**Tracked robot for screw weight sounding**

**Who and why**
- Ground survey firms test house plots before foundations are designed. Two people now load weights and turn the rod by hand. One operator should drive up, test, log and leave.

**The test**
- JIS A 1221: load steps of 50, 150, 250, 500, 750 and 1,000 N, each within 10 % at the rod. Half turns logged for every 250 mm.
- Rods 19 mm; screw point 33.3 mm across, 200 mm long.
- Depth 10 m.
- 65 N·m to turn the rod; 2,800 N to draw it.
- About five soundings a day, 200 days a year.

**Getting there**
- Rubber tracks, steered on foot, at 3 km/h or more on soft plots and 10° site ramps.
- At most 2,100 mm long, 1,100 mm wide and 1,900 mm high, ready to travel.
- At most 500 kg, for a light truck's tail lift. Must withstand 3 g on the truck.
- Stands plumb on ground that falls 2° in any direction, without packing.

**On site**
- Rain, mud and dust. No mains: the test gear runs on 100 V single phase and draws at most 650 W.
- Nothing lifted by hand in daily use over 15 kg.
- A stop within reach both when driving and when testing.

**Business**
- 60 machines a year.
- Factory cost at most ¥2.5 million; little money for tooling.
- We are a small plant builder with our own cutting, welding, machining and paint shops. Regional suppliers offer castings, forgings, mouldings, extrusions, gears, springs, heat treatment, cable sets and circuit boards, and distributors stock drives, engines and bearings.

# The design

**What the rod, the ground and the truck ask**

The rod takes 1,000 N down, 2,800 N up and 65 N·m. I add 200 N on each driving handle, 150 N for a snagged cable and 3 g on the truck.

**Pressing with exactly 1 kN**

1. *Dead weight, partly held back.* Changing plates by hand at each step is the labour we want to remove. A servo screw that pushes needs fast force control and costs more. So the whole carriage bears on the rod, and a slipping clutch carries part of it.
   - The sliding mass is trimmed to 110 kg: 110 × 9.81 = 1,079 N, less about 80 N of drag, leaves 1 kN.
   - Three steel plates on two hooked bars do the trimming and bring the carriage's centre of mass towards the rod. The heaviest is about 13 kg with its handles.
   - The 250 N step needs 750 N of relief: 750 × 0.0328 m / 5 = 4.9 N·m. The powder clutch gives 12.

2. *Measure at the rod.* Clutch current alone would miss the drag, a third of the 250 N step. A 2 kN washer cell sits in the chuck between the angular contact pair and the upper roller bearing. Push passes through it; pull goes to the housing's shoulder, so 2,800 N never loads it. Error is about 10 N from the cell (0.5 %) and 5 N from the seals.

**Climbing a dirty mast**

3. *One mast, rod in front.* Two columns astride the rod would obstruct rod changes and add weight. One 100 × 100 × 4 tube leaves the rod free, 265 mm ahead. The price is tilt: 2,800 N × 352 mm / 273 mm / 2 = 1.8 kN on each loaded roller, about 2.3 kN with the carriage's weight. Eight sealed 32 mm cam followers run on S355 rails, milled in line after welding.

4. *A straight chain as the rack.* A ball screw dislikes grit, and a cut rack costs more. A 10B chain hangs behind the mast, and a 13-tooth sprocket climbs it. Its teeth are milled to the path of a straight chain's rollers, to keep the working radius near 32.8 mm. An acetal shoe backs the chain.

5. *Stroke.* The carriage travels 672 mm down and 105 mm up, 777 in all. End sensors act 12 mm before each stop, leaving 753 mm for a 750 mm rod.

6. *One lift motor, two gear paths.* Forward, it drives the powder clutch through 24, 18 and 48 teeth. Reversed, a one-way clutch locks and drives 54:54 gears. Both paths end in a 5:1 planetary reducer.
   - Pull: 1.12 N·m × 30 × 5 × 0.8 / 0.0328 = 4.1 kN, rated 4.0; the inverter limits it to 4.8.
   - At the rod: 4,000 − 1,079 − 80 = 2,841 N.
   - Reducer at peak: 4,800 × 0.03285 = 158 N·m of 160, and 4.8 kN radial of 5.5.
   - Speed is 39 mm/s drawing rods and up to 78 otherwise. A 400 W motor would break the 650 W limit.

**Turning and gripping the rod**

7. A second 200 W motor, 40:1, drives the hollow chuck by a 20:30 chain: 1.27 × 60 × 0.85 = 65 N·m at 25 rpm. Two freewheels in the motor's sprocket let the twisted point spin the rod as it sinks. Three 14 mm balls in rod grooves carry turning and pull: 65 / (3 × 0.013) = 1.7 kN sideways on each when turning. A sprung sleeve locks them without tools.

**Driving over soft plots**

8. *Petrol travel, electric testing.* At 500 kg on 10°, with a tenth of the weight as rolling drag, the tracks need 1.3 kN. At 3 km/h that is 1.1 kW, or roughly 1.7 kW at the socket, above a 1.6 kVA generator. A 2.6 kW engine with belt clutch and 28:1 transaxle gives 125 N·m a side: 2 × 125 / 0.115 = 2.2 kN.

9. *Holding it level.* Four folding legs carry self-locking Tr32×6 jacks. Their tubes are 220 mm long; 200 would let the jacks reach only 43 mm below the tracks, just short of 2° towards a front corner. The far front one may see about 3.1 kN at peak pull (estimate). With 1.6 kN sideways from the leg's offset, its 12 mm hinge pin carries 3.5 kN: 3,500 / (2 × 112) = 16 MPa.

**Sixty a year, little tooling**

10. The cost aim decides this: frame, deck, mast and carriage are sawn tube and laser-cut plate, welded and painted. Tube needs square cuts or mitres; sheet needs open bends and corner reliefs.
   - Sand-cast: sprockets, idlers, rollers and jack nuts, with 2° draft and machining stock.
   - Investment-cast: the screw point, whose twist is slow to machine.
   - Turned or milled: shafts, chuck, aluminium gear case. Gears are case-hardened 16MnCr5; rods are tempered 42CrMo4.
   - Bought: engine, transaxle, tracks, motors, reducer, clutches, bearings, chains, generator, switchgear.

**Power and cables**

11. One 18-core cable runs from the control box under the shelf, over a stand above the handles, and in a free loop to the carriage. Motor cores and signals have separate screens. Six Bowden cables serve the driving levers. The panel stop drops both inverters, closes the lift brake and stops the engine. It sits on the front of the box, above the plugs, because on top the shut lid would cover it. A second engine stop faces the driver.

**Order of assembly**

1. Weld and paint the track frame; fit the front axle, then the engine with its tension clutch.
2. Raise the transaxle from below; fit wheels, tracks and belt, then the two belt keepers from below.
3. Bolt the handles to the deck and lower both over the engine; add levers and legs.
4. Bolt on base and mast; bed the spirit level with the mast plumb.
5. Stack the chuck and choose its shim. Lower the carriage over the mast, then fit chain and top bar.
6. Slide in the lift unit until it butts on the guide, which sets the mesh.
7. Wire the control chassis in the open and lower its walls over it.
8. Hang the weights and calibrate the cell against a reference under the rod.

For service, weights lift off and the chuck motor slides to tighten its chain. Changing the drive belt means removing the keepers.

**Check against the brief**

- Load steps: **missed** at 50 and 150 N, which are not offered; 15 N of error is 30 % of 50 N. To offer them takes a dearer 0.1 % cell (2 N) and gap seals that don't touch the shaft, which leaves the clutch 3 N of the 5 allowed. A cell of that class has to be found in the chuck's size, and whether the clutch can trim that finely against 80 N of drag has to be tested.
- Load within 10 %: about 6 % at 250 N; **to be tested**. Chain pull may disturb the reading while the rod turns, so the clutch current is then held.
- Half turns per 250 mm: **met** by the sensors; 18 sprocket holes count turns, 9 to a half turn, and an encoder reads depth to 0.4 mm. The logging software isn't in the model yet.
- Rod and point sizes: **met**; 19 mm, and 33.3 mm across by 200 mm long.
- Depth 10 m: **met** for lifting, with 14 rods and a short one (10.9 m, 24 kg). With the point, and 0.73 m left above ground, they reach 10.4 m. Only about 5 m of rod rides aboard; the buyer must say whether the rest may stay on the truck, or a second holder is needed.
- 65 N·m: **not shown** at rated torque, 64.8 N·m with an assumed efficiency of 0.85; the peak is 98. Drawing 2,800 N: **not shown** at rated pull, 2,841 N at the chuck with an assumed 0.8, and 800 N more at peak; a 10 m string's own weight takes about 240 N of it, which leaves 2,600 at rated pull. Before release, measure both at the chuck and work out how long the motors can run above their rating.
- Five soundings a day, 1,000 a year: **to be tested**, with the wear of rack chain, shoe and chuck balls.
- 3 km/h: 3.6 at full engine speed without slip; soft plots **to be tested**. 10° ramps: **missed** as long as nothing stops it driving with the carriage up. Pull suffices, but the machine is nose-heavy and tips at an estimated 15° nose down; **to be tested**. It must travel with the rod out and the carriage down at its lower end sensor, 12 mm above the stop. That lowers the centre of mass by 110 × 660 / 430 = 169 mm; the angle has to be worked out again. A switch at that height must keep the engine off otherwise. It has to work with the generator off, give way over the last 12 mm and earth the ignition as the stops do; its type, place and lead have to be worked out.
- Size: **met**, about 1,870 × 953 × 1,702 mm with legs folded.
- 500 kg: estimated at 375 to 430 kg; **to be weighed**.
- 3 g on the truck: **to be tested**.
- Plumb on 2° in any direction: **met**. The jacks reach 63 mm below the tracks. The hardest fall is towards a front corner, 1,271 mm from the far end of the opposite track: 63 / 1,271 gives 2.8°. Steeper or soft ground needs packing.
- Rain, mud and dust: seals, gaskets and drains fitted; **to be tested**.
- 100 V: **met**; generator and both inverters are 100 V units. 650 W: 400 / 0.7 + 60 = 631 W; **to be tested**.
- Hand lifts: **met**, 13 kg of 15 for the heaviest plate.
- Two stops: **met**. One faces the driver; the other, on the front of the control box, is about 450 mm from the rod, and the lid never covers it.
- Cost: **not costed**; parts and shop hours have to be added up against the ¥2.5 million. Welded plate, two small motors, the chain rack and few casting tools serve it.

The model that follows still lacks three things, and all must be made before release: the finer cell with its gap seals, the switch that keeps the engine off while the carriage is up, and the logging software.

design.py (build123d, millimetres) builds the pieces and their assembly, and ends with product, the parts list, where each made piece names the folder of its shop programs. Its other words: bodies: what moves as one, the first standing still; joins: how the copies of a body hold; joints: a tree, each at 0 in the pose drawn; stops: copies that meet at the end of a range; couples: gears, screws, belts and cables; rolls: how it runs on the floor; springs: their two ends; cables: drawn only; order: each copy with the way it comes from, and how far; show: about six seconds of the product at work; along: threaded on before the wire is fixed; beside: lies by the product; bends: pressed aside as the other moves; digs: goes into the ground; yearly: how many are made in a year; spec: the ratings, loads, sizes and flows of such a product; turn: leaves its place by turning; drives: what moves each axis; tools: tool points with their payload; unit: two parts of one bought reducer or screw; harnesses: wires and cables with their ends, holds and runs, cut to length. Part 1 of 7:

FILE: design.py
"""Screw weight sounding robot on a walk-behind track carrier. x forward to the rod, y to the far side, origin on the ground under the mast."""
from functools import cache
from math import acos, asin, atan2, copysign, cos, degrees, hypot, pi, radians, sin, sqrt, tan

from build123d import *


# ---- Stock and standard parts
SHEET, PANEL, STRAP, PLATE, HEAVY, THICK, SLAB = 1.52, 2.28, 3.04, 4.76, 9.53, 12.7, 38.1
BEND_R = {SHEET: 2, PANEL: 2.5, STRAP: 4, PLATE: 6}
CLEAR = {3: 3.4, 4: 4.5, 5: 5.5, 6: 6.6, 8: 9, 10: 11, 12: 13.5}
TAPPING_PILOT, CLINCH_HOLE, CLINCH_BODY, VENT, WELD_NUT = 3.3, 5.4, (7.9, 2), 5, (14, 6.5)
FOLD_PLAY = 1.2  # across two folded pieces that fit into each other: four coats of paint, and 0.3 of folding on each
FLATS = {4: 7, 5: 8, 6: 10, 8: 13, 10: 16, 12: 18, 16: 24}
BOLT_HEAD = {6: 4, 8: 5.3, 10: 6.4, 12: 7.5}
NUT_H = {4: 3.2, 6: 5.2, 8: 6.8, 10: 8.4, 12: 10.8, 16: 14.8}
KEYS = {5: (5, 3), 6: (6, 3.5), 8: (7, 4)}  # DIN 6885, by width: height, depth in the shaft
LOW_KEYS = {8: (5, 3.1)}  # DIN 6885-3, as keyed freewheels take
CIRCLIPS = {15: (14.3, 1.1, 1, 20), 30: (28.6, 1.6, 1.5, 36), 52: (55, 2.15, 2, 46)}  # DIN 471 and 472, by seat: groove, its width, thickness, free edge
E_CLIPS = {5: (11, 0.7), 6: (12, 0.7), 9: (18.5, 1.1)}  # DIN 6799, by groove: outside, thickness
BOWDEN_D, BOWDEN_WIRE, BOWDEN_HOLE, GASKET, GASKET_SET = 6, 2, 6.2, (15, 3), 2
B6001, B6202, B6005, B7007 = (12, 17.1, 28, 8), (15, 21.4, 35, 11), (25, 32, 47, 12), (35, 47, 62, 14)  # bore, inner ring, outside, width
PRESS, BEARING_FIT, WHEEL_FIT = 0.03, 0.01, 0.02  # interference of a press fit, and of a bearing's turning ring on a shaft (k5) and in a wheel (P7)
SIDES = (-1, 1)  # near, far

# ---- Tracks and wheels: rubber track 180 x 60 x 33
TRACK_Y, TRACK_W, TRACK_PITCH, TRACK_LINKS = 240, 180, 60, 33
WHEEL_R, BAND, TREAD, TREAD_SWEEP = 108, 19, 11, 28
DRIVE_LUG_W, DRIVE_LUG_H, SPROCKET_BARS = 36, 22, 12
AXLE_Z = WHEEL_R + BAND + TREAD
SPROCKET_X, WHEELBASE = -562, 630
IDLER_X = SPROCKET_X + WHEELBASE
WHEEL_W, ROLLER_W, HUB_PROUD, GROOVE_W, GROOVE_DEPTH, RIM_BORE_R, DRAFT = 96, 72, 4, 40, 24, 76, 2
WHEEL_HUB_D, SPROCKET_SPOKES, DRIVE_AXLE_D = 60, 6, 25
IDLER_SPOKES, SPOKE_D, CAST_R = 5, 20, 3
ROLLER_R, ROLLER_BOSS_D, ROLLER_SPAN = 60, 54, 240
ROLLER_DROP = WHEEL_R - ROLLER_R
PIVOT_X, PIVOT_D, ROCKER_GAP, ROCKER_SPIGOT_D, ROCKER_HUB_L = -270, 25, 100, 35, 110
ROCKER_END_R, ROCKER_CROWN, ROCKER_ARCH = 21, 26, -42
ROCKER_SWING, ROCKER_STOP_D, ROCKER_STOP_L = 5, 20, 55  # at the stop a roller is 5 clear of the sprocket
STOP_PAD_L = 50
AXLE_D, PIVOT_BAR, PIVOT_BUSH = 32, 30, (PIVOT_D, 28, 25)
FRONT_AXLE = (TRACK_Y - WHEEL_W / 2, B6005[0], WHEEL_W - 4, 16, 30)  # shoulder, journal and its length, thread and its length
IDLER_WASHER = (17, 30, 4)  # EN 14399-6; it bears on the bearing's inner ring
PIVOT_SHAFT = (TRACK_Y - ROCKER_HUB_L / 2 - 0.2, PIVOT_D - 0.06, ROCKER_HUB_L + 0.4, 12, 20)

# ---- Track frame
BEAM_TUBE, POST_TUBE = (40, 40, 3, 6), (60, 40, 3, 6)  # EN 10219: width, height, wall, corner
BEAM_Y, BEAM_X, BEAM_L = 120, -500, 440
POST_X = (-430, -150)
DECK_Z = 343
BED_Z = DECK_Z - HEAVY
BEAM_TOP = AXLE_Z + BEAM_TUBE[1] / 2
CHEEK_Y = BEAM_Y + BEAM_TUBE[0] / 2
SLIDE_BAR, SLIDE_R, SLIDE_X = 32, 2.5, -160  # EN 10059 bar, which passes the tube's corners and seam
TENSION_X, TENSION_Z = (-75, -5), 178  # with a new track 30 of the bolt are left, for 3 % of its length
TAIL = [(-235, 102, 5), (-345, 108, 12), (-372, 70, 10), (-280, 74, 30)]  # the cheek's tie-down, about the drive axle
TAIL_EYE, TAIL_HOLE, TAIL_ROOT = (-335, 90), 16, [(-175, 36, 8), (-175, 102, 8)]
CASE_BOLTS = [(side * 40, 10) for side in SIDES]  # about the drive axle
DECK_BOLTS = [(x, side * y) for x, y in ((-440, 165), (POST_X[1], 60)) for side in SIDES]

# ---- Engine and belt: V-belt section A
CRANK_X, CRANK_H, INPUT_X, INPUT_Z = -600, 106, -700, 240
CRANK_Z = DECK_Z + CRANK_H
ENGINE_BOLTS = [(CRANK_X + a * 81, b * 33) for a in SIDES for b in SIDES]
ENGINE_FOOT, PTO_Y, PTO_PCD, PTO_BORE = 12, 62, 92, 42  # SAE J609 flange A
THROTTLE_AT, THROTTLE_Y, THROTTLE_ARM_L, THROTTLE_ARM_SWING, THROTTLE_STOP = (-40, 58), 67, 22, 36, 35  # about the crankshaft
BELT_Y, BELT_W, BELT_H, VEE_DEPTH = 100, 13, 8, 12
ENGINE_PULLEY, INPUT_PULLEY = (96, 34), (146, 38)  # ISO 4183, datum 90 and 140: outside, angle of the groove
PULLEY_BORE, PULLEY_W, PULLEY_HUB_L = 18, 20, 16
ARM_X, ARM_Y, ARM_Z = -550, PTO_Y + HEAVY, 430  # pivot of the tension clutch, whose roller presses on the slack run
ARM_ROLLER, ARM_STOP, ARM_EYE, ARM_TAIL = (5, -103), (-14, -56), (7, -34), (-10, 40)  # about the pivot
ARM_SWING, ARM_SPARE, ARM_PIVOT_HOLE, JOCKEY_D = 26, 12, 10.2, 80  # the swing takes up 16 of a new belt, the spare 23 more as it beds in
PULL_Y, RETURN_Y = ARM_Y + 9, ARM_Y + 7
RETURN_D, RETURN_WIRE, RETURN_L, RETURN_FREE, RETURN_COILS = 12, 1.4, 95, 66, 32
CLUTCH_LUG_X = ARM_X + ARM_TAIL[0] - RETURN_L - RETURN_WIRE - PLATE
# Both sheaths of the clutch lever end in sprung plungers. Of its 32 of cable, 15.6 bring the roller to the belt, and the rest squeezes the clutch's spring
# from 104 to 210 N: 60 N in the slack run, for a pull of 280 where the engine gives 153. The brake's plunger yields for the first 17, so the belt grips before the brake lifts.
CLUTCH_PULL, ARM_PULL_L, BRAKE_SLACK = 32, 15.6, 17
CLUTCH_SPRING, BRAKE_SPRING = (16, 2.2, 58, 74, 14), (11, 0.8, 27, 37, 7)  # outside, wire, fitted and free length, coils
CLUTCH_PLUNGER, BRAKE_PLUNGER = (8, 6, 19), (BOWDEN_HOLE, 5, BRAKE_SLACK)  # the hole it runs in, its clip, travel to its shoulder
PLUNGER_HEAD, SHEATH_SEAT, CLIP_SLOT = 12, 9, 0.9
COVER_X, COVER_Y, COVER_H, COVER_SCREWS = (-712, -540), (90, 135, 170), 116, [(x, 160) for x in (-680, -560)]
KEEPER_D, KEEPER_L, KEEPER_GAP, KEEPER_ANGLES = 10, 52, 4, (205, 315)  # two pins under the input pulley keep the slack belt in its groove
KEEPER_COLLAR, KEEPER_FLATS, KEEPER_RELIEF, KEEPER_STUD = (16, 10), 13, (6, 2.5), (8, 18)
INPUT_AT = (INPUT_X - SPROCKET_X, INPUT_Z - AXLE_Z)
LAY_AT = (-72.6, 53.7)  # the gearbox's lay shaft
CABLE_BAR_X, CABLE_BAR_Z, CABLE_BAR_T, ARM_ROOT_Y, BRAKE_DRUM = -745, 286, 10, 40, (68, 96)  # the gearbox's cable stops, and its brake on the input shaft
GEARBOX_ARMS = {"near steering arm": (-72, 195, 45), "far steering arm": (72, 195, 45), "brake arm": (-102, 222, 45), "selector arm": (-87, 165, 80)}  # y, z, length
DOG_SWING, BRAKE_SWING, SELECTOR_SWING = 17, 19, 12  # 13, 15 and 16.5 of cable

# ---- Deck
RAIL_TUBE, INNER_TUBE = (40, 40, 2, 4), (60, 40, 2, 4)
DECK_REAR, DECK_FRONT, DECK_NEAR, DECK_FAR, GAP_Y, GAP_X = -910, 500, -380, 300, 130, 170
RAIL = RAIL_TUBE[0]
DECK_TOP = DECK_Z + RAIL + PANEL
INNER_EDGE = GAP_Y + INNER_TUBE[0]
ENGINE_WELL = (-800, -380)
HANDLE_FOOT_X = -683
CRUSH_D, CRUSH_WALL = 18, 2  # sleeves welded through the tubes at each bolt
END_TIE_X = (DECK_REAR + 44, DECK_FRONT - RAIL / 2)
SIDE_TIE_X = (*END_TIE_X, HANDLE_FOOT_X, -120)
MID_TIE_X = (END_TIE_X[0], ENGINE_WELL[1] + RAIL / 2, POST_X[1], GAP_X - RAIL / 2)
EYE_W, EYE_H, EYE_HOLE, EYE_TETHER_Z = 110, 154, 34, 68
HOOP_ROD, HOOP_R, HOOP_X, HOOP_Y = 12, 20, 12, (-355, -255)
HOOP_PATH = [(-130, 0), (-130, 48), (130, 48), (130, 0)]
LOOP_ROD, LOOP_R = 8, 22
LOOP_PATH = [(-28, 0), (-28, 42), (28, 42), (28, 0)]
GUARD_ROD, GUARD_R, GUARD_Y = 10, 20, (-212, 140)
HOOD_X, HOOD_KNEE, HOOD_HEM, HOOD_TOP, HOOD_SLOPE, HOOD_REAR, HOOD_Y = -402, 612, 495, 712, 21, -775, (-222, -28)
SHELF_X, SHELF_Y, SHELF_Z, SHELF_LIP = (-645, 312), (235, 555), 455, 28
BRACKET_X, CABLE_HOLE = (-600, -150, 305), (318, 412)
DECK_CLIPS = [(-200, 210), (120, 210)]

# ---- Rod holder, as seen from the side
HOLDER_Y, HOLDER_W = -375, 115
HOLDER_HEEL, HOLDER_TOE, HOLDER_SLOPE = -616, -405, 48
BIN_X, BIN_TOP = (-878, -645), 704
QUIVER_W, QUIVER_LOW, QUIVER_HIGH, POCKET_LOW, POCKET_HIGH = 150, 596, 378, 254, 402
BED_START, BED_TAB, ROOF_TAB = 3, (54, 360), (30, 90)  # along the quiver; the tabs stand in slots of the sides
PEG_D, PEG_L, PEG_AT = 8, 70, (QUIVER_HIGH - 24, 12)
WRENCH_L, WRENCH_HEEL, WRENCH_X = 450, 10, 90
WRENCH_HOOK_AT, WRENCH_HOOK_R, WRENCH_HOOK_PATH = (480, 86), 12, [(0, 0), (0, 44), (45, 44)]

# ---- Handles, console and stand
HANDLE_D, HANDLE_WALL, HANDLE_R, HANDLE_Y, HANDLE_Z, HANDLE_END = 25.4, 3, 80, 240, 818, -1115
HANDLE_PATH = [(0, 0), (0, 90), (-195, HANDLE_Z - DECK_TOP - THICK), (HANDLE_END - HANDLE_FOOT_X, HANDLE_Z - DECK_TOP - THICK)]
PERCH_REACH = 30  # from a lever's pivot to the end of its cable's sheath
STEER_X, STEER_PIVOT, STEER_HORN, STEER_SWING = -968, (-14, -34), (6, -28), 27
THROTTLE_X, THROTTLE_PIVOT, THROTTLE_HORN, THROTTLE_SWING = -940, (10, 36), 21, 40
CLUTCH_LEVER_X, CLUTCH_PIVOT, CLUTCH_SWING, CLUTCH_ROLL = -989, (-4, 36), 75, 75  # on the far handle, rolled outward under the palm
CLUTCH_NIPPLE, CLUTCH_LINE, CLUTCH_CABLES = (-56, 6), 17, (-8, 8)
CONSOLE_X, CONSOLE_TOP, CONSOLE_DEPTH, CONSOLE_DROP, CONSOLE_R = -858, 820, 110, 84, 25
CONSOLE_BOLT_Y, CONSOLE_BOLT_DROP = (-85, 0, 85), 58
DASH_W, DASH_DEPTH, DASH_DROP, ENGINE_STOP_AT = 220, 102, 82, (-45, -44)  # the control panel under the console
SHIFT_AT, SHIFT_SCREWS, SHIFT_HORN, SHIFT_REACH, SHIFT_DROP, SHIFT_SWING = (-72, 60), [(-16, 0), (45, 0)], 33, 66, 12, 30
STAND_TUBE, STAND_X, STAND_Y, STAND_LEAN, STAND_H, STAND_RUNG, STAND_CLIP = (25, 25, 2, 3), -902, 87, 16, 175, 62, 135
REST_Y, REST_W = (-118, 205), 44

# ---- Outriggers, about the hinge pin with the leg down
LEG_Y, LUG_R, LUG_H, LUG_GAP, PIN_HOLE, PIN_D = (DECK_NEAR + 62, DECK_FAR - 62), 18, 28, 10.5, 12.3, 11.95
HINGE_Z = DECK_TOP + LUG_H
LOCK_DROP = HINGE_Z - DECK_Z + LUG_H
FORK_W = LUG_GAP + 2 * HEAVY
PIN_HEAD, PIN_GRIP, CLIP_GROOVE = 20, FORK_W + 0.4, (9, 1.3)  # DIN 6799 groove
LEG_D, LEG_WALL, LEG_L, LEG_TOP, LEG_OFFSET = 42, 4.5, 220, 16, 52
SOCKET_L, SOCKET_X, SOCKET_POST_D = 40, -37, 25
JACK_D, JACK_LEAD, JACK_L, JACK_NECK, JACK_STROKE = 32, 6, 372, 18, 220  # ISO 2904 Tr32x6
JACK_PITCH_R = (JACK_D - JACK_LEAD / 2) / 2
JACK_NUT_D, JACK_NUT_H, WING_SPAN, WING_D, WING_Z = 46, 30, 150, 12, 20
FOOT_W, FOOT_HOLE_PITCH = 140, 80

# ---- Base and mast
BASE_TUBE, BASE_X, BASE_Y, BASE_TIE_X = (50, 50, 3, 5), (-245, 395), 172, (-113, 40)
BASE_TOP = DECK_TOP + BASE_TUBE[1]
MAST_BOLT_X, EYE_BOLT_X, BASE_LOOP_X = (-77, 85), 345, 160
MAST_TUBE, MAST_Z, MAST_TOP = (100, 100, 4, 8), BASE_TOP + HEAVY, 1610
MAST_HALF = MAST_TUBE[0] / 2
WINDOW_Z, WINDOW, WINDOW_R, MAST_HOLE_Z, MAST_HOLE = 881, (80, 50), 5, 793, 28
GUIDE_BAR, TOP_BAR_Z = (25, 36), 1672
GUIDE_TOP, GUIDE_TRACK = TOP_BAR_Z - THICK, (23, 18)  # both rails' tracks are milled in line on the welded mast
GUIDE_Y = MAST_HALF + GUIDE_BAR[1] / 2
TOP_TUBE, TOP_BAR_L, TOP_BAR_ACCESS, TOP_PAD_L = (30, 30, 2.5, 4), 415, 15, 52
ROD_X = 265
VIAL, VIAL_AT = (30, 10), (245, 155)
ANCHOR_ANGLE, ANCHOR_Z, ANCHOR_W, ANCHOR_MITRE, ANCHOR_SCREW_Z, ANCHOR_BOLT_TOP = (50.8, 50.8, HEAVY), 1559, 88, 25, 36, 30
ANCHOR_SCREWS = [(side * 11, ANCHOR_SCREW_Z) for side in SIDES]
BUFFER_D, BUFFER_H, BUFFER_STUD, BUFFERS = 30, 15, (8, 10), [(-68, side * 19) for side in SIDES]  # 0.8 MPa under the carriage, 2.6 with the lift stalled

# ---- Carriage
FRAME_Z, FRAME_H, FRAME_X, FRAME_Y = 1212, 80, (-166, 401), 140
FRAME_LOW, FRAME_IN, FRAME_TOP = FRAME_Z - FRAME_H, FRAME_Y - HEAVY, FRAME_Z + HEAVY
CHANNEL_X, CHANNEL_Y, CHANNEL_TOP, BACK_TOP = 52, (58, 104), 1464, 1439
FOLLOWER_D, FOLLOWER_Z, FOLLOWER_BAR, FOLLOWER_BLOCK_L = 32, (1165, 1438), (40, 10), 80
FOLLOWER_STUD, FOLLOWER_COLLAR, FOLLOWER_THROW = 12, 15, 0.5  # turned on its eccentric collar, each roller is set to its rail
BUTTON_STEM, BUTTON_SHIM, BUTTON_PLAY = 10, 0.5, 0.3  # the shim is chosen to give this play
FOLLOWER_X = (GUIDE_TRACK[0] + FOLLOWER_D) / 2 + 0.1
FOLLOWER_Y = CHANNEL_Y[1] - PLATE - FOLLOWER_BAR[1]
BACK_X = -CHANNEL_X - HEAVY
LIFT_UP, LIFT_DOWN = ANCHOR_Z - BUFFER_H - BACK_TOP, FRAME_LOW - MAST_Z - BUFFER_H
STRIKER, STRIKER_NOTCH = (24, 72), (15, 22)  # reach behind the guide and width, of the plate and of its notch for the chain
END_SENSOR_D, END_SENSOR_GAP, END_SENSOR_Y, END_SENSOR_Z, END_MARGIN = 12, 2, 28, 1160, 12  # the sensors' assured range is 3.2
TURN_SENSOR_D, TURN_SENSOR_GAP, SENSOR_L = 5, 0.8, 30
SEAT_BAR = 25
LIFT_BOLTS = [(x, side * y) for x, y in ((-CHANNEL_X + SEAT_BAR / 2, FRAME_IN - SEAT_BAR / 2), (FRAME_X[0] + HEAVY + SEAT_BAR / 2, 30)) for side in SIDES]
HANGER_ROD, HANGER_R, HANGER_X, HANGER_Y = 16, 24, 335, 109
HANGER_PATH = [(0, 0), (212, 0), (232, 32)]
WEIGHT_W, WEIGHT_H, WEIGHT_R, TRIM_H, WEIGHT_X = 200, 210, 18, 176, (410, 452, 494)
TRIM_WINDOW = (120, 86, 12)  # trims all that slides to 110 kg: the 1 kN of JIS A 1221, and 80 N for the drag of drive and guide
GRAB_ROD, GRAB_R, GRAB_H = 12, 18, 110
GRAB_PATH = [(0, -GRAB_H / 2), (58, -GRAB_H / 2), (58, GRAB_H / 2), (0, GRAB_H / 2)]
CARRY_X, CARRY_Y, CARRY_PATH = 190, 126, [(-60, 0), (-60, 46), (60, 46), (60, 0)]
WEIGHT_Z = FRAME_TOP + HANGER_ROD + GRAB_ROD / 2 - GRAB_H / 2

# ---- Chuck, from the top of its housing
HOUSING_D, HOUSING_H, SPIGOT_D, SPIGOT_H, CAP_D, CAP_H = 100, 52, 72, 22, 86, 14
CHUCK_Z = FRAME_TOP + HEAVY + HOUSING_H
CHUCK_PLATE_W, CHUCK_BOLT_PITCH, HOUSING_PCD, CAP_PCD = 130, 104, 88, 73
SEAL, SHOULDER_BORE, CAP_RECESS = (42, 55, 7), 52, (9.5, 5.5)
CELL, CELL_FACE, CELL_OUTLET = (44, 61.9, 10), (52, 1), (6, 33)  # washer load cell: bore, outside, height; its load rings' bore and height; its lead's outlet and reach
STACK_TOP, STACK_SHIM, STACK_PLAY = 4, (50, 62, 0.5), 0.1  # the shim is chosen to give this play, so that the cap puts no load on the cell
CELL_Z = STACK_TOP - B7007[3] - CELL[2]
STACK_LOW, CAP_SEAT, OUTLET_Z = CELL_Z - 3 * B7007[3], STACK_TOP + STACK_SHIM[2] + STACK_PLAY, CELL_Z + CELL[2] / 2
OUTLET_SLOT, CELL_LEAD_D = (8, 40, 19), 3  # width, reach and depth of the slot that keys the cell and passes its lead
CELL_GLAND, GLAND_SPOT_D, GLAND_SEAT = (8, 11, 14), 14, HOUSING_D / 2 - 1  # thread, flats, length; on the far side
AMPLIFIER, AMPLIFIER_FOOT, AMPLIFIER_AT, AMPLIFIER_SOCKET = (46, 22, 20), (44, 3), (172, 93), (8, 6)  # on the deck behind the chuck
AMPLIFIER_SCREWS = [(0, side * 17) for side in SIDES]
SHAFT_D, SHAFT_BORE, SHAFT_LOW, SHAFT_TOP, SPRING_SEAT, SPINDLE_THREAD = 35, 19.5, -112, 112, 26, 30
CHUCK_WHEEL_Z, CHUCK_WHEEL_H, SHAFT_NUT = -100, 24, (44, 10.7)
SLEEVE_D, SLEEVE_FLANGE_D, SLEEVE_H, SLEEVE_TRAVEL, SPRING_POCKET = 58, 112, 54, 12, 20
SLEEVE_Z = SPRING_SEAT + SLEEVE_TRAVEL
SLEEVE_BORE, SLEEVE_RECESS = 40, 47.5
SPRING_D, SPRING_WIRE, SPRING_FREE, SPRING_COILS = 50, 2.5, 54, 3
COLLAR_D, COLLAR_Z, COLLAR_GROOVE_D, CROSS_PIN_X = 54, SLEEVE_Z + SLEEVE_H, 48, 17
COLLAR_H, COLLAR_STEP, SLEEVE_JOURNAL, COLLAR_JOURNAL, SPRING_SEAT_D = SHAFT_TOP - COLLAR_Z, COLLAR_Z - 0.5, SLEEVE_BORE - 0.06, SHAFT_D - 0.06, 58
NUT_RELIEF = (CHUCK_WHEEL_Z - 1, CHUCK_WHEEL_Z + 2, SPINDLE_THREAD - 2.5)  # from, to, diameter
PIN_GROOVE = (COLLAR_Z + COLLAR_H / 2 - 2.1, COLLAR_Z + COLLAR_H / 2 + 2.05, 2 * CROSS_PIN_X - 4.1)
BALL_D, BALL_Z, BALL_R, BALL_ANGLES = 14, 72, 13, (60, 180, 300)
BALL_POCKET, BALL_THROAT, BALL_SEAT = 14.288, 13, 10.2  # a 9/16 drill's point ends in a throat that the ball can't pass, this far from the axis
DRILL_POINT, LAND_TOP = tan(radians(31)) / 2, BALL_Z + 4 - SLEEVE_Z
SLEEVE_KEY, WHEEL_KEY = (5, 16, 60), (8, 18, -88)  # width, length, middle
CHAIN_08B, CHUCK_TEETH, MOTOR_TEETH, CHAIN_LINKS = (12.7, 8.51, 7.2), 30, 20, 48  # ISO 606: pitch, roller, tooth width
CHAIN_SPAN, CHAIN_ANGLE, COUNT_HOLES, COUNT_D, COUNT_R = 144.6, 10, 18, 10, 46
TURN_MOTOR = (ROD_X - CHAIN_SPAN * cos(radians(CHAIN_ANGLE)), -CHAIN_SPAN * sin(radians(CHAIN_ANGLE)))
MOTOR_PLATE, MOTOR_SLOTS = (-62, 72, -72, 72), [(x, side * 56) for x in (-46, 50) for side in SIDES]  # about the motor
CHAIN_TAKE_UP = (-1, 7)  # the motor's shift along the chain, for 2.3 % of wear
MOTOR_PILOT, TURN_FREEWHEEL, TURN_KEY, RING_KEYWAY = 50, (25, 52, 15), (8, 28, 0), 2
TURN_HUB_D, TURN_HUB_L, TURN_HUB_Z = 66, 40, 7  # the hub and its two freewheels have their middle this far above the chain's underside
CHAIN_Z = CHUCK_Z + CHUCK_WHEEL_Z
PILLAR_H, PILLARS = 50, [(x, side * y) for x, y in ((110, 105), (355, 70)) for side in SIDES]

# ---- Rods and point: JIS A 1221
ROD_D, ROD_L, SHORT_ROD_L, ROD_THREAD, STUD_L, ROD_TAP_L = 19, 750, 400, 14, 20, 24
ROD_GROOVE, ROD_GROOVE_R = (-30, -14), BALL_D / 2 + 0.05  # induction-hardened
BALL_PLAY = 0.3  # under each locked ball, so that the sleeve shuts on any rod; under load the rod rises by as much
ROD_GROOVE_AT = BALL_R - BALL_D / 2 - BALL_PLAY + ROD_GROOVE_R
ROD_Z = CHUCK_Z + BALL_Z - ROD_GROOVE[0] + BALL_PLAY
POINT_L, POINT_D, POINT_NECK, POINT_BELLY = 200, 33.3, 14, 50

# ---- Lift unit, about the climbing sprocket: x to the rear, y up, z to the far side
LIFT_X, LIFT_Z = -120, 1298
CHAIN_10B, LIFT_TEETH, RACK_PLATE_H = (15.875, 10.16, 9), 13, 14.6  # ISO 606
ROLLING_R, RACK_REACH, LIFT_TIP_D = LIFT_TEETH * CHAIN_10B[0] / (2 * pi), 33.4, 76  # contact ratio 1.2
RACK_X = LIFT_X + RACK_REACH
RACK_LINKS = (-51, 14)  # rollers below and above the sprocket
MODULE, BACKLASH, PINION_TEETH, IDLER_TEETH, CLUTCH_TEETH, STOPPER_TEETH = 2, 0.12, 24, 18, 48, 54
GEAR_LINE, GEAR_SPAN, IDLER_SPAN = 67, MODULE * STOPPER_TEETH, MODULE * (CLUTCH_TEETH + IDLER_TEETH) / 2
MOTOR_AT = (GEAR_SPAN * cos(radians(GEAR_LINE)), GEAR_SPAN * sin(radians(GEAR_LINE)))
IDLER_AT = (IDLER_SPAN * cos(radians(GEAR_LINE)), IDLER_SPAN * sin(radians(GEAR_LINE)))
CASE_Z, CASE_H, CASE_FLOOR, CASE_LID_T, CASE_ROOM_R = 82, 46, 8, 12, 59
CASE_TOP, CASE_FOOT = CASE_Z + CASE_H, FRAME_TOP - LIFT_Z
CASE_OUTLINE = [(-66, CASE_FOOT, 3), (66, CASE_FOOT, 3), (108, 40, 40), (108, 165, 14), (-24, 165, 14), (-66, 50, 40)]
CASE_SCREWS, CASE_DOWELS = [(-55, -62), (55, -62), (96, 153), (-12, 153)], [(-57, -44), (99, 138)]
CASE_FOOT_SCREWS, CASE_FOOT_DOWELS = [(a * 40, CASE_H / 2 + b * 12) for a in SIDES for b in SIDES], [(side * 18, CASE_H / 2) for side in SIDES]
CASE_TAP_L, CASE_DOWEL_L, FACE_PCD, FREEWHEEL = 16, 10, 85, (20, 47, 14)
REDUCER_D, REDUCER_FACE, REDUCER_PCD, LIFT_SHAFT_D, LIFT_SHAFT_END, LIFT_KEY = 90, 17, 70, 22, -31.5, (6, 32, -13.5)
LIFT_HUB_END = LIFT_SHAFT_END - 3
LOW_GEAR_Z, LOW_GEAR_W, HIGH_GEAR_Z, HIGH_GEAR_W, GEAR_SHAFT_D, CLUTCH_HUB_D = 91.5, 14, 112, 15, 15, 30
PLUG_IN_Z, PINION_KEY, OUTPUT_KEY, CLUTCH_KEY = 58, (5, 20, 72), (5, 40, 84.5), (8, 12, 120)
PLUG_IN_D = GEAR_SHAFT_D - 0.02
IDLER_BUSH, IDLER_PIN_D, STUB_COLLAR, STUB_FLATS, STUB_RELIEF = (12, 16, 16), 10, (28, 8), 24, (2.5, 5, 6)
SHOE, SHOE_SCREW_PITCH, SHOE_RECESS, SHOE_HOLE = (30, 90), 64, (11, 8), 8.2
SHOE_T = BACK_X - RACK_X - RACK_PLATE_H / 2 - 0.2
SCREEN_Y, SCREEN_X, SCREEN_H, SCREEN_SCREWS = -86, (-168, -66), 108, (-150, -84)
TETHER_T, TETHER_H, ENCODER_PCD = 0.3, 4, 50
ENCODER_Y = SCREEN_Y + TETHER_H
FENCE_X, FENCE_LEAD, FENCE_HOLE, FENCE_SCREWS = -170, (-48, 22), 16, [(-188, y) for y in (-25, 55)]  # the guard behind the sprocket
LIFT_BASE_X, LIFT_BASE_Y, TAB, TAB_X, CLAMP_H = -240, FRAME_Y + 0.5, (34, 32), -104, 20

# ---- Terminal box, about the middle of its back: x forward, y up, z to the near side
JUNCTION, JUNCTION_AT, JUNCTION_LID_H = (124, 236, 42), (-152, -116), 17  # 21 clear of the lift motor's air intake
JUNCTION_Z = FRAME_TOP + JUNCTION[1] / 2
JUNCTION_SCREW_Y, JUNCTION_SCREW_Z, JUNCTION_BOLT_X, JUNCTION_BOLT_Z = (-100, 0, 100), JUNCTION[2] - 9, 35, 13
LIP_SCREWS, LOOM_HOLE = [(side * 44, -108) for side in SIDES], 20
GLAND_AT, GLAND_L, GROMMET_AT, STRIP_AT, STRIP_WAYS, STRIP_PITCH = (-78, 20), 26, (-32, -38), (6, 30), 27, 5.2
UMBILICAL_D, TIE_SADDLE, JUNCTION_EARTH = 20, (12, 6), (48, -90)
BASE_CLIPS, BEAM_CLIPS = [(-206, -12), (-206, 112)], [(-155, 1202), (60, 1202), (205, 1202)]
GLAND_NOTCH = (38, 32, 4)  # in the lid's skirt
RATING_PLATE, JUNCTION_PLATE_AT, LID_PLATE_AT = (64, 48, 0.5), (0, -91), (24, 104)
PULL_ROD, PULL_R = 8, 12
PULL_PATH = [(-50, 0), (-50, 30), (50, 30), (50, 0)]

# ---- Control box, about the middle of its foot
BOX, BOX_AT, BOX_FLOOR_H, BOX_SKIRT, BOX_LID_H = (335, 300, 351), (127.5, 395), 20, 24, 30
STEP_OVER = SHEET + FOLD_PLAY / 2  # from the outside of a wall to that of a cover over it, or of a pan in it
TOP_SIZE = (BOX[0] + 2 * STEP_OVER, BOX[1] + 2 * STEP_OVER)
BOX_TOP = BOX[2] + BEND_R[SHEET] + SHEET
BOX_BOLTS, BOX_SLEEVE = [(a * 152, b * 134) for a in SIDES for b in SIDES], (10, 1.5)
TOP_SCREW_Y, TOP_SCREW_DROP = 120, 15
WALL_SCREWS = [(side * 90, 8) for side in SIDES]  # so far from the corners that the wall springs in to the chassis with 40 N
BREAKER, BREAKER_AT, BREAKER_SCREWS = (36, 70, 55), (-110, 215), [(0, side * 45) for side in SIDES]  # in the far wall
STOP_GLAND_AT, STOP_CABLE_D = (112, -122), 5.6
LID_HINGE_X, LID_OPEN, KNUCKLE_D, LEAF_W, LEAF_T = 105, 266, 8, 30, 2
CATCH_Y, CATCH_Z, CATCH_L, CATCH_W, CATCH_WIRE, CATCH_OFF = 102, 292, 74, 16, 2.5, 5.5  # its loop's length, width, wire and height over the wall
LID_AXIS = (-TOP_SIZE[1] / 2 - KNUCKLE_D / 2, BOX_TOP + BOX_LID_H + KNUCKLE_D / 2)
VENTS = [(x, z) for x in (-70, 10, 90) for z in (42, 54, 66)]
VENT_MAT = (226, 44, 6)  # keeps driven rain and dust from the inverters
PLUG_PANEL, PLUG_PANEL_Z, PANEL_SPACER = (280, 276), 150, (4.5, 8, GASKET_SET)
PANEL_CORNERS = tuple((a * 132, b * 126) for a in SIDES for b in SIDES)
PLUG_PANEL_SCREWS = [(x, PLUG_PANEL_Z + y) for x, y in PANEL_CORNERS]
MAIN_SOCKET, SPARE_SOCKET, SOCKET_CUTOUT, SOCKET_SCREWS = (48, 52), (48, 115), (86, 35), (103, 32)  # heavy-duty size 16B
CODING_D, CODING_PINS = 4, [(side * 35, side * 11) for side in SIDES]
INLET_AT, DATA_AT, ROUND_SOCKET_D, FUSES_AT, FUSE_D, HOOK_AT = (-50, 50), (-90, 48), 24, [(-100, 82), (-78, 82)], 12, (-104, 204)
BOX_GRIP_Z, BOX_GRIP_PITCH = 305, 150
STOP_AT, BUTTONS_AT, BUTTON_HOLE, DISPLAY_AT, DISPLAY_CUTOUT = (48, 225), [(120, -25), (120, 20), (70, -25), (70, 20)], 22.3, (-70, 20), (92, 45)  # the stop sits in the plug panel, clear of the lid
BEZEL, BEZEL_SCREWS, BEZEL_BOSS, BEZEL_GASKET = (116, 70, 6), [(a * 51, b * 28) for a in SIDES for b in SIDES], (6, 1.4), 2  # the bosses set the squeeze
DIN_X, DIN_L, DIN_SCREW_PITCH, DIN_Y = -112, 230, 130, (-46, 2, 50, 92)  # EN 60715 rail; filter, contactor, supply, earth block
DIN_UNITS = ((45, 44, 50), (45, 62, 88), (40, 90, 106), (36, 36, 46))  # width, terminals' height, height
DESK_EARTH, WALL_EARTH, LUG_T = (125, 95), (-60, 200), 0.8
EARTH_STUDS = [(100, -70), (100, 0), (-112, 132), (-59, -66), (-59, 12), (125, -35), DESK_EARTH, (-58, 132)]  # inlet, carriage, earth bar, inverters, remote, top, walls
DESK_STUD, JUNCTION_STUD, WALL_STUD = (len(EARTH_STUDS) + k for k in (1, 2, 3))
MAINS_TIES = ([(15, 180), (-105, 195)], [(-40, 250)])  # along the near and the rear wall, and up
INVERTERS_AT, INVERTER_SCREWS = [(15, -96), (15, -18)], [(-59, -26), (59, 26)]
BOARD, BOARD_AT, BOARD_HOLES, STANDOFF_D, STANDOFF_H = (150, 90, 1.6), (30, 88), [(a * 70, b * 40) for a in (-1, 0, 1) for b in SIDES], 4.2, 10
BOARD_PLUGS = {"J1": (-58, 22), "J2": (54, 8), "J3": (-44, -36), "J4": (-20, -36), "J5": (32, 36), "J6": (-62, -16), "J7": (24, -36), "J8": (48, -36)}

# ---- Generator and ground pad
GENERATOR, GENERATOR_AT, GENERATOR_FEET = (500, 285, 335), (-380, 388), [(a * 170, b * 80) for a in SIDES for b in SIDES]
STARTER_AT, OUTLET_AT, OUTLET_PINS = (-40, 165), (10, 62), [(-6.35, -4), (6.35, -4), (0, 7.9)]
CORD_D, CORD_EXIT = 10, (34, 22)
PAD, PAD_AT, PAD_TURN = (125, 110, 10), (990, -285), -28


# ======== Features, used inside a BuildPart
CUT = Mode.SUBTRACT
MIDDLE = ((0, 0),)


def polar(r, angle, about=(0, 0)):
    return about[0] + r * cos(radians(angle)), about[1] + r * sin(radians(angle))


def ring(pcd, count=4, start=45, about=(0, 0)):
    return [polar(pcd / 2, start + k * 360 / count, about) for k in range(count)]


def four(dx, dy, about=(0, 0)):
    return [(about[0] + a * dx / 2, about[1] + b * dy / 2) for a in SIDES for b in SIDES]


def oblong(x0, x1, y0, y1, r=0):
    return [(x0, y0, r), (x1, y0, r), (x1, y1, r), (x0, y1, r)]


def centred(w, h, r=0, about=(0, 0)):
    return oblong(about[0] - w / 2, about[0] + w / 2, about[1] - h / 2, about[1] + h / 2, r)


def mirrored(half):
    """A whole outline from its half on the +y side."""
    return [*half, *((c[0], -c[1], *c[2:]) for c in reversed(half))]


def outline(corners, plane=Plane.XY):
    """A closed sketch through corners (x, y), rounded where they have a radius (x, y, r)."""
    points, turns = [Vector(c[0], c[1]) for c in corners], []
    for k, (corner, p) in enumerate(zip(corners, points)):
        r = corner[2] if len(corner) > 2 else 0
        a, b = (points[k - 1] - p).normalized(), (points[(k + 1) % len(points)] - p).normalized()
        half = radians(a.get_angle(b)) / 2
        turns.append((p + a * (r / tan(half)), p + (a + b).normalized() * (r / sin(half) - r), p + b * (r / tan(half))) if r else (p,))
    with BuildSketch(plane) as sketch:
        with BuildLine():
            for last, turn in zip(turns[-1:] + turns, turns):
                if (turn[0] - last[-1]).length > 1e-6:
                    Line(last[-1], turn[0])
                if len(turn) > 1:
                    ThreePointArc(*turn)
        make_face()
    return sketch.sketch


def prism(corners, z0, z1, plane=Plane.XY, mode=Mode.ADD):
    extrude(outline(corners, plane.offset(z0)), z1 - z0, dir=plane.z_dir, mode=mode)


def block(x0, x1, y0, y1, z0, z1, mode=Mode.ADD):
    with Locations(((x0 + x1) / 2, (y0 + y1) / 2, (z0 + z1) / 2)):
        Box(abs(x1 - x0), abs(y1 - y0), abs(z1 - z0), mode=mode)


def drum(d, z0, z1, spots=MIDDLE, plane=Plane.XY, mode=Mode.ADD):
    with Locations(*[plane.location * Pos(x, y, (z0 + z1) / 2) for x, y in spots]):
        Cylinder(d / 2, abs(z1 - z0), mode=mode)


def holes(d, spots=MIDDLE, z0=-500, z1=500, plane=Plane.XY):
    drum(d, z0, z1, spots, plane, CUT)


def slots(length, width, spots, angle=0, plane=Plane.XY, z0=-50, z1=50):
    with BuildSketch(plane.offset(z0)) as sketch:
        with Locations(*spots):
            SlotOverall(length, width, rotation=angle)
    extrude(sketch.sketch, z1 - z0, dir=plane.z_dir, mode=CUT)


def sunk_head(size):
    return round(2.24 * size, 2)


def countersunk(size, spots, z, plane=Plane.XY):
    """Through holes for ISO 10642 screws whose heads lie flush with the face at z."""
    with Locations(*[plane.location * Pos(x, y, z) for x, y in spots]):
        CounterSinkHole(CLEAR[size] / 2, sunk_head(size) / 2, depth=20, counter_sink_angle=90)


def spun(corners, mode=Mode.ADD):
    """A revolve about z of corners (radius, z)."""
    revolve(outline(corners, Plane.XZ), Axis.Z, mode=mode)


def shaft(start, *steps, edge=0.5):
    """A stepped round from z = start, each step (diameter, z at its end). Edges are chamfered, except at grooves."""
    sizes, corners = [0, *(d for d, _ in steps), 0], [(0, start)]
    groove = lambda k: 0 < k < len(sizes) - 1 and sizes[k - 1] > sizes[k] < sizes[k + 1]
    for k, (d, end) in enumerate(steps, 1):
        low, high = (edge if d - sizes[j] > 2 * edge and not groove(j) else 0 for j in (k - 1, k + 1))
        corners += [(d / 2 - low, start), (d / 2, start + low), (d / 2, end - high), (d / 2 - high, end)]
        start = end
    spun(list(dict.fromkeys([*corners, (0, start)])))


def bore(start, *steps, edge=0.5):
    """A stepped through bore, with a lead-in at both mouths."""
    corners = [(0, start), (steps[0][0] / 2 + edge, start)]
    for k, (d, end) in enumerate(steps):
        corners += [(d / 2, start + edge * (k == 0)), (d / 2, end - edge * (k == len(steps) - 1))]
        start = end
    spun(list(dict.fromkeys([*corners, (steps[-1][0] / 2 + edge, start), (0, start)])), CUT)


def lead_in(d, spots, z, way, edge=0.5):
    """Chamfers the mouths of holes in a face at z that looks up (way 1) or down (-1)."""
    with Locations(*[(x, y, z - way * edge / 2) for x, y in spots]):
        Cone(*(d / 2, d / 2 + edge)[::way], edge, mode=CUT)


def circlip_groove(d, z, way):
    """Beside a face at z, above it (way 1) or below (-1)."""
    floor, width = CIRCLIPS[d][:2]
    spun(oblong(floor / 2, d - floor / 2, z, z + way * width), CUT)


def keyway_reach(d, width, keys=KEYS):
    return d / 2 + keys[width][0] - keys[width][1] + 0.3


def keyway(d, width, keys=KEYS):
    block(0, keyway_reach(d, width, keys), -width / 2, width / 2, -200, 200, CUT)


def keyseat(d, width, length, middle, keys=KEYS):
    slots(length, width, [(0, middle)], 90, Plane.YZ, d / 2 - keys[width][1], d / 2 + 1)

def box_tube(section, length, start=0):
    w, h, wall, r = section
    prism(centred(w, h, r), start, start + length)
    prism(centred(w - 2 * wall, h - 2 * wall, r - wall), start, start + length, mode=CUT)


def pipe(outside, inside, length):
    drum(outside, 0, length)
    holes(inside)


def bent(path, d, radius, wall=0):
    """Rod or tube bent in the xy plane along the corners of path."""
    with BuildLine() as line:
        FilletPolyline(*path, radius=radius)
    with BuildSketch(Plane(path[0], z_dir=Vector(path[1]) - Vector(path[0]))) as section:
        Circle(d / 2)
        if wall:
            Circle(d / 2 - wall, mode=CUT)
    sweep(section.sketch, line.wire())


def beside(line, distance):
    """The corners of the line that runs at a distance to the left of line."""
    ways = [(Vector(b[:2]) - Vector(a[:2])).normalized() for a, b in zip(line, line[1:])]
    lefts = [Vector(-w.Y, w.X) for w in ways]
    shifted = [Vector(p[:2]) + (a + b) * (distance / (1 + a.dot(b))) for p, a, b in zip(line, lefts[:1] + lefts, lefts + lefts[-1:])]
    return [(p.X, p.Y) for p in shifted]


def folded(line, t, z0, z1, plane=Plane.XY, radius=None):
    """Sheet bent along line, with its thickness to the left, from z0 to z1."""
    r, other = radius or BEND_R[t], beside(line, t)
    left = [(b[0] - a[0]) * (c[1] - b[1]) > (b[1] - a[1]) * (c[0] - b[0]) for a, b, c in zip(line, line[1:], line[2:])]
    one = [line[0], *((*p, r + t * turn) for p, turn in zip(line[1:], left)), line[-1]]
    two = [other[0], *((*p, r + t * (not turn)) for p, turn in zip(other[1:], left)), other[-1]]
    prism(one + two[::-1], z0, z1, plane)


def pan(length, width, height, t):
    """A sheet on z = 0 with four flanges folded up, and a relief at each corner."""
    relief = BEND_R[t] + 2 * t
    for a, b, plane in ((length / 2, width / 2, Plane.XZ), (width / 2, length / 2, Plane.YZ)):
        folded([(-a, height), (-a, 0), (a, 0), (a, height)], t, relief - b, b - relief, plane)
        for side in SIDES:
            prism(oblong(side * a, side * (a - t), relief, height), t + 0.3 - b, b - t - 0.3, plane)


def gear_teeth(teeth, z0, z1):
    """Cuts involute gaps, 20 degrees, into a turned blank; a tooth stands on +x."""
    pitch = MODULE * teeth / 2
    base, root, tip = pitch * cos(radians(20)), pitch - 1.25 * MODULE, pitch + MODULE + 0.3
    involute = lambda r: tan(acos(min(base / r, 1))) - acos(min(base / r, 1))
    half = lambda r: degrees((pi * MODULE / 2 + BACKLASH) / (2 * pitch) + involute(r) - involute(pitch))
    foot = max(base, root)
    flank = [polar(r, half(r)) for r in (foot + (tip - foot) * f for f in (0, 0.15, 0.4, 0.7, 1))]
    heel = polar(root, half(root))
    with BuildSketch(Plane.XY.offset(z0)) as gaps:
        with BuildLine(mode=Mode.PRIVATE) as gap:
            for side in SIDES:
                Spline(*[(x, side * y) for x, y in flank])
                if foot > root:
                    Line((heel[0], side * heel[1]), (flank[0][0], side * flank[0][1]))
            ThreePointArc((heel[0], -heel[1]), (root, 0), heel)
            ThreePointArc((flank[-1][0], -flank[-1][1]), (tip, 0), flank[-1])
        with PolarLocations(0, teeth, 180 / teeth):
            add(Face(gap.wire()))
    extrude(gaps.sketch, z1 - z0, dir=(0, 0, 1), mode=CUT)


def pitch_radius(chain, teeth):
    return chain[0] / 2 / sin(pi / teeth)


def tip_diameter(chain, teeth):
    return round(2 * pitch_radius(chain, teeth) + 0.6 * chain[1])


def chain_gap(chain, teeth):
    """One side of a sprocket's gap on +x, from the root outward: root, end of the roller seat, middle and end of the flank."""
    r, seat, lean = pitch_radius(chain, teeth), chain[1] / 2 + 0.1, 180 / teeth + 6
    centre = polar(chain[0], 90 + lean, (r, 0))
    return (r - seat, 0), *(polar(chain[0] - seat, 270 + lean + swing, centre) for swing in (0, 18, 36))


def rack_gap():
    """The same for the climbing sprocket: the flank that a roller of the straight chain traces, so that torque and pull keep one ratio all through the mesh."""
    seat, shift, flank = CHAIN_10B[1] / 2 + 0.1, RACK_REACH - ROLLING_R, []
    for rolled in range(2, 27, 2):
        contact = Vector(RACK_REACH, -rolled) - Vector(shift, -rolled).normalized() * seat
        flank.append(tuple(contact.rotate(Axis.Z, degrees(rolled / ROLLING_R)))[:2])
    return (RACK_REACH - seat - 0.3, 0), *flank


def gap_arcs(side):
    """A whole gap as arcs through three points, from tip to tip."""
    points = [*side[:0:-1], *((x, -y) for x, y in side)]
    return [points[k:k + 3] for k in range(0, len(points) - 1, 2)]


def chain_teeth(chain, teeth, z0, side=None):
    """Cuts the roller gaps into a turned blank."""
    side = side or chain_gap(chain, teeth)
    end = side[-1]
    with BuildSketch(Plane.XY.offset(z0)) as gaps:
        with BuildLine(mode=Mode.PRIVATE) as gap:
            for arc in gap_arcs(side):
                ThreePointArc(*arc)
            Polyline(end, (end[0] + 3, 0), (end[0], -end[1]))
        with PolarLocations(0, teeth):
            add(Face(gap.wire()))
    extrude(gaps.sketch, chain[2], dir=(0, 0, 1), mode=CUT)


def groove_half(r, opens):
    """Half the width of a Tr groove at radius r; it opens outward (1) or inward (-1)."""
    return JACK_LEAD / 4 + 0.1 + (r - JACK_PITCH_R) * tan(radians(15)) * opens


def trapezoid_groove(r0, r1, length):
    """Cuts the right-hand Tr groove from its floor at radius r0 out through r1; at z = 0 it lies on +x."""
    half = lambda r: groove_half(r, 1 if r1 > r0 else -1)
    section = outline([(r0, -half(r0)), (r1, -half(r1)), (r1, half(r1)), (r0, half(r0))], Plane.XZ)
    turn = sweep(section, Edge.make_helix(JACK_LEAD, JACK_LEAD, JACK_PITCH_R), is_frenet=True, mode=Mode.PRIVATE)
    for first in (-1, 0):
        with Locations(*[(0, 0, k * JACK_LEAD) for k in range(first, round(length / JACK_LEAD) + 1, 2)]):
            add(turn, clean=False, mode=CUT)


# ======== Tracks and wheels
def track_station(s):
    """The place on the track's inner face, s along its pitch line from the rearmost point; y points out of the loop."""
    r = SPROCKET_BARS * TRACK_PITCH / (2 * pi)
    s = (s + pi * r / 2) % (TRACK_LINKS * TRACK_PITCH)
    lap, s = divmod(s, pi * r + WHEELBASE)
    run = max(s - pi * r, 0)
    return Pos(WHEELBASE - run if lap else run, 0) * Rot(0, 0, 180 * lap + degrees((s - run) / r)) * Pos(0, WHEEL_R)


@cache
def make_track():
    tread = [(-13, BAND - 4), (13, BAND - 4), (6, BAND + TREAD), (-6, BAND + TREAD)]
    lug = [(-16, 3), (-5, -DRIVE_LUG_H), (5, -DRIVE_LUG_H), (16, 3)]
    stations = [k * TRACK_PITCH for k in range(TRACK_LINKS)]
    with BuildPart() as piece:
        with BuildSketch(Pos(WHEELBASE / 2, 0)):
            SlotCenterToCenter(WHEELBASE, 2 * (WHEEL_R + BAND))
            SlotCenterToCenter(WHEELBASE, 2 * WHEEL_R, mode=CUT)
        extrude(amount=TRACK_W / 2, both=True)
        drive_lug = extrude(outline(lug), DRIVE_LUG_W / 2, both=True, mode=Mode.PRIVATE)
        section = outline(tread).wire()
        ends = [[track_station(s + side * TRACK_PITCH / 4 - lag) * Pos(0, 0, side * z) for lag, z in ((0, TRACK_W / 2), (TREAD_SWEEP, -6))]
                for s in stations for side in SIDES]
        add([track_station(s) * drive_lug for s in stations] + [Solid.make_loft([place * section for place in pair], ruled=True) for pair in ends], clean=False)
    return piece.part


def cast_rim(radius, width, inside=0):
    """Two tyres and the drum between them, with draft from the middle plane."""
    slope, floor, z, g = tan(radians(DRAFT)), radius - GROOVE_DEPTH, width / 2 - HUB_PROUD, GROOVE_W / 2
    dish = [(inside + 2, g + 6, 3), (radius - 11, g + 8, 4), (radius - 8, z, 2)] if inside else [(0, z)]
    spun([(inside, 0)] * bool(inside) + mirrored([*dish, (radius - slope * (z - g), z, 3), (radius, g), (floor, g, 2)]))


def cast_hub(d, width):
    spun([(0, -width / 2), (d / 2 - width / 2 * tan(radians(DRAFT)), -width / 2), (d / 2, 0), (d / 2 - width / 2 * tan(radians(DRAFT)), width / 2), (0, width / 2)])


def cast_spokes(count):
    """Round spokes that flare into hub and rim."""
    r, hub, rim = SPOKE_D / 2, WHEEL_HUB_D / 2, RIM_BORE_R
    spoke = revolve(outline([(hub - 5, 0), (rim + 3, 0), (rim + 3, r + 6), (rim - 5, r, 8), (hub + 3, r, 8), (hub - 5, r + 4)]), Axis.X, mode=Mode.PRIVATE)
    with PolarLocations(0, count, 15):
        add(spoke, rotation=(90, 0, 0))


def sprocket_casting(hub_width):
    cast_rim(WHEEL_R, WHEEL_W, RIM_BORE_R)
    cast_hub(WHEEL_HUB_D, hub_width)
    cast_spokes(SPROCKET_SPOKES)
    bar = extrude(outline(mirrored([(RIM_BORE_R + 5, 13), (WHEEL_R - 3, 9, 4)])), GROOVE_W / 2 + 1, both=True, mode=Mode.PRIVATE)
    with PolarLocations(0, SPROCKET_BARS, 180 / SPROCKET_BARS):
        add(bar)


@cache
def make_drive_sprocket():
    with BuildPart() as piece:
        sprocket_casting(WHEEL_W)
        bore(-WHEEL_W / 2, (DRIVE_AXLE_D, WHEEL_W / 2))
        keyway(DRIVE_AXLE_D, 8)
    return piece.part


def idler_casting(hub_width):
    cast_rim(WHEEL_R, WHEEL_W, RIM_BORE_R)
    cast_hub(WHEEL_HUB_D, hub_width)
    cast_spokes(IDLER_SPOKES)


def wheel_seats(bearing, hub_width):
    (_, _, outside, width), face = bearing, hub_width / 2
    bore(-face, (outside - WHEEL_FIT, width - face), (outside - 5, face - width), (outside - WHEEL_FIT, face))


@cache
def make_idler_wheel():
    with BuildPart() as piece:
        idler_casting(WHEEL_W)
        wheel_seats(B6005, WHEEL_W)
    return piece.part


def roller_casting(hub_width):
    cast_rim(ROLLER_R, ROLLER_W)
    cast_hub(ROLLER_BOSS_D, hub_width)
    fillet(edges(Select.NEW), CAST_R)


@cache
def make_track_roller():
    with BuildPart() as piece:
        roller_casting(ROLLER_W)
        wheel_seats(B6202, ROLLER_W)
    return piece.part


def double_ended(bar, shoulder, journal, length, thread, stud):
    """An axle with a journal and a thread at each end; the thread runs out under what its nut holds."""
    journal_end, end = shoulder + length, shoulder + length + stud
    shaft(-end, (thread, -journal_end), (journal, -shoulder), (bar, shoulder), (journal, journal_end), (thread, end))


@cache
def make_front_axle():
    with BuildPart() as piece:
        double_ended(AXLE_D, *FRONT_AXLE)
    return piece.part


@cache
def make_pivot_shaft():
    with BuildPart() as piece:
        double_ended(PIVOT_BAR, *PIVOT_SHAFT)
    return piece.part


@cache
def make_roller_axle():
    journal, end = ROCKER_GAP / 2 + PLATE - 1, ROCKER_GAP / 2 + 24
    with BuildPart() as piece:
        shaft(-end, (12, -journal), (B6202[0] - 0.03, journal), (12, end))
    return piece.part


def spacer(bearing, length):
    with BuildPart() as piece:
        shaft(0, (bearing[0] + 6, length), edge=0.3)
        bore(0, (bearing[0] + 0.5, length), edge=0.3)
    return piece.part


@cache
def make_idler_spacer():
    return spacer(B6005, WHEEL_W - 2 * B6005[3])


@cache
def make_roller_sleeve():
    return spacer(B6202, ROLLER_W - 2 * B6202[3])


@cache
def make_roller_spacer():
    return spacer(B6202, (ROCKER_GAP - ROLLER_W) / 2)


@cache
def make_rocker_hub():
    with BuildPart() as piece:
        shaft(-ROCKER_HUB_L / 2, (ROCKER_SPIGOT_D - 0.2, -ROCKER_GAP / 2), (42, ROCKER_GAP / 2), (ROCKER_SPIGOT_D - 0.2, ROCKER_HUB_L / 2))
        bore(-ROCKER_HUB_L / 2, (PIVOT_BUSH[1] - PRESS, ROCKER_HUB_L / 2))
    return piece.part


def rocker_radius(top, r):
    """Of the arc through (0, top) that runs into the plate's round ends."""
    rise = top + ROLLER_DROP
    return ((ROLLER_SPAN / 2) ** 2 + rise ** 2 - r * r) / (2 * (rise - r))


def rocker_stop_x():
    """How far from the pivot a stop stands, so that the plate's back meets it at the end of the swing."""
    radius = rocker_radius(ROCKER_CROWN, ROCKER_END_R)
    below, aside = polar(radius - ROCKER_CROWN, ROCKER_SWING)
    return aside + sqrt((radius + ROCKER_STOP_D / 2) ** 2 - below ** 2)


@cache
def make_rocker_stop():
    with BuildPart() as piece:
        drum(ROCKER_STOP_D, 0, ROCKER_STOP_L)
    return piece.part


@cache
def make_stop_pad():
    """The stop is welded into it, and it carries the stop's moment into the beam's top and bottom walls."""
    with BuildPart() as piece:
        prism(centred(STOP_PAD_L, BEAM_TUBE[1], 4), 0, HEAVY)
        holes(ROCKER_STOP_D + 0.2)
    return piece.part


@cache
def make_rocker_plate():
    axle = Vector(ROLLER_SPAN / 2, -ROLLER_DROP)
    upper, lower = (axle + (axle - Vector(0, top - rocker_radius(top, r))).normalized() * r for top, r in ((ROCKER_CROWN, ROCKER_END_R), (ROCKER_ARCH, -ROCKER_END_R)))
    with BuildPart() as piece:
        with BuildSketch():
            with BuildLine():
                ThreePointArc((-upper.X, upper.Y), (0, ROCKER_CROWN), upper)
                ThreePointArc((-lower.X, lower.Y), (0, ROCKER_ARCH), lower)
                for side in SIDES:
                    ThreePointArc((side * upper.X, upper.Y), (side * (axle.X + ROCKER_END_R), axle.Y), (side * lower.X, lower.Y))
            make_face()
        extrude(amount=PLATE)
        holes(ROCKER_SPIGOT_D)
        holes(B6202[0] + 0.3, [(side * axle.X, axle.Y) for side in SIDES])
    return piece.part


# ======== Track frame
@cache
def make_track_beam():
    with BuildPart() as piece:
        box_tube(BEAM_TUBE, BEAM_L)
        holes(PIVOT_BAR, [(0, PIVOT_X - BEAM_X)], plane=Plane.YZ)
    return piece.part


@cache
def make_frame_post():
    with BuildPart() as piece:
        box_tube(POST_TUBE, BED_Z - BEAM_TOP)
        holes(VENT, [(0, 20)], 0, plane=Plane.YZ)  # vent
    return piece.part


def keeper_spots():
    """About the drive axle. The rear keeper stands on the tail's doubler, the front one on the cheek."""
    return [polar(INPUT_PULLEY[0] / 2 + KEEPER_GAP + KEEPER_D / 2, angle, INPUT_AT) for angle in KEEPER_ANGLES]


@cache
def make_frame_cheek():
    """About the drive axle; the tail with its hole is the tie-down point."""
    top, front = BED_Z - AXLE_Z, POST_X[0] - SPROCKET_X
    with BuildPart() as piece:
        prism([(front, -15), (front, top), (-225, top), (-315, 118, 3), (-235, 118, 5), *TAIL,
               (-70, -15, 10), (-26, -15), (-26, 26, 26), (26, 26, 26), (26, -15)], 0, PLATE)
        holes(CLEAR[10], CASE_BOLTS)
        holes(TAIL_HOLE, [TAIL_EYE])
        holes(CLEAR[8], keeper_spots())
    return piece.part


@cache
def make_tail_doubler():
    """Welded all round to the inside of the cheek's tail, for a strap of 2 kN led 15 degrees outward."""
    with BuildPart() as piece:
        prism([TAIL[0][:2], *TAIL[1:], *TAIL_ROOT], 0, PLATE)
        holes(TAIL_HOLE, [TAIL_EYE])
        holes(CLEAR[8], keeper_spots()[:1])
    return piece.part


@cache
def make_engine_bed():
    with BuildPart() as piece:
        prism(mirrored([(-790, 150, 10), (-490, 150, 10), (-465, 185, 10), (-395, 185, 10)]), 0, HEAVY)
        for side in SIDES:
            prism(centred(280, 60, 15, (-630, side * 96)), 0, HEAVY, mode=CUT)
        prism(centred(110, 80, 15, (CRANK_X, 0)), 0, HEAVY, mode=CUT)
        holes(CLEAR[8], ENGINE_BOLTS)
        holes(10, DECK_BOLTS[:2])
    return piece.part


@cache
def make_bolster():
    with BuildPart() as piece:
        prism(centred(76, 2 * CHEEK_Y + 16, 8), 0, HEAVY)
        holes(10, [(0, y) for _, y in DECK_BOLTS[2:]])
    return piece.part


@cache
def make_tension_slide():
    """Its end butts on the front axle, and is welded to it in the flares above and below."""
    with BuildPart() as piece:
        prism(centred(SLIDE_BAR, SLIDE_BAR, SLIDE_R), 0, IDLER_X - AXLE_D / 2 - SLIDE_X)
    return piece.part


@cache
def make_tension_lug():
    with BuildPart() as piece:
        prism([(-15, 0), (15, 0), (15, 42, 10), (-15, 42, 10)], 0, HEAVY)
        slots(17, 13, [(0, TENSION_Z - BEAM_TOP + 2)], 90)
    return piece.part


# ======== Engine, belt and transaxle
def vee_pulley(d, angle):
    flare = tan(radians(angle / 2))
    shaft(-PULLEY_W / 2, (d, PULLEY_W / 2), (40, PULLEY_W / 2 + PULLEY_HUB_L))
    spun(mirrored([(d / 2, BELT_W / 2), (d / 2 - VEE_DEPTH, BELT_W / 2 - VEE_DEPTH * flare)]), CUT)
    bore(-PULLEY_W / 2, (PULLEY_BORE, PULLEY_W / 2 + PULLEY_HUB_L))
    keyway(PULLEY_BORE, 6)
    holes(6, [(0, (PULLEY_W + PULLEY_HUB_L) / 2)], -30, 0, Plane.YZ)


@cache
def make_engine_pulley():
    with BuildPart() as piece:
        vee_pulley(*ENGINE_PULLEY)
    return piece.part


@cache
def make_input_pulley():
    with BuildPart() as piece:
        vee_pulley(*INPUT_PULLEY)
    return piece.part
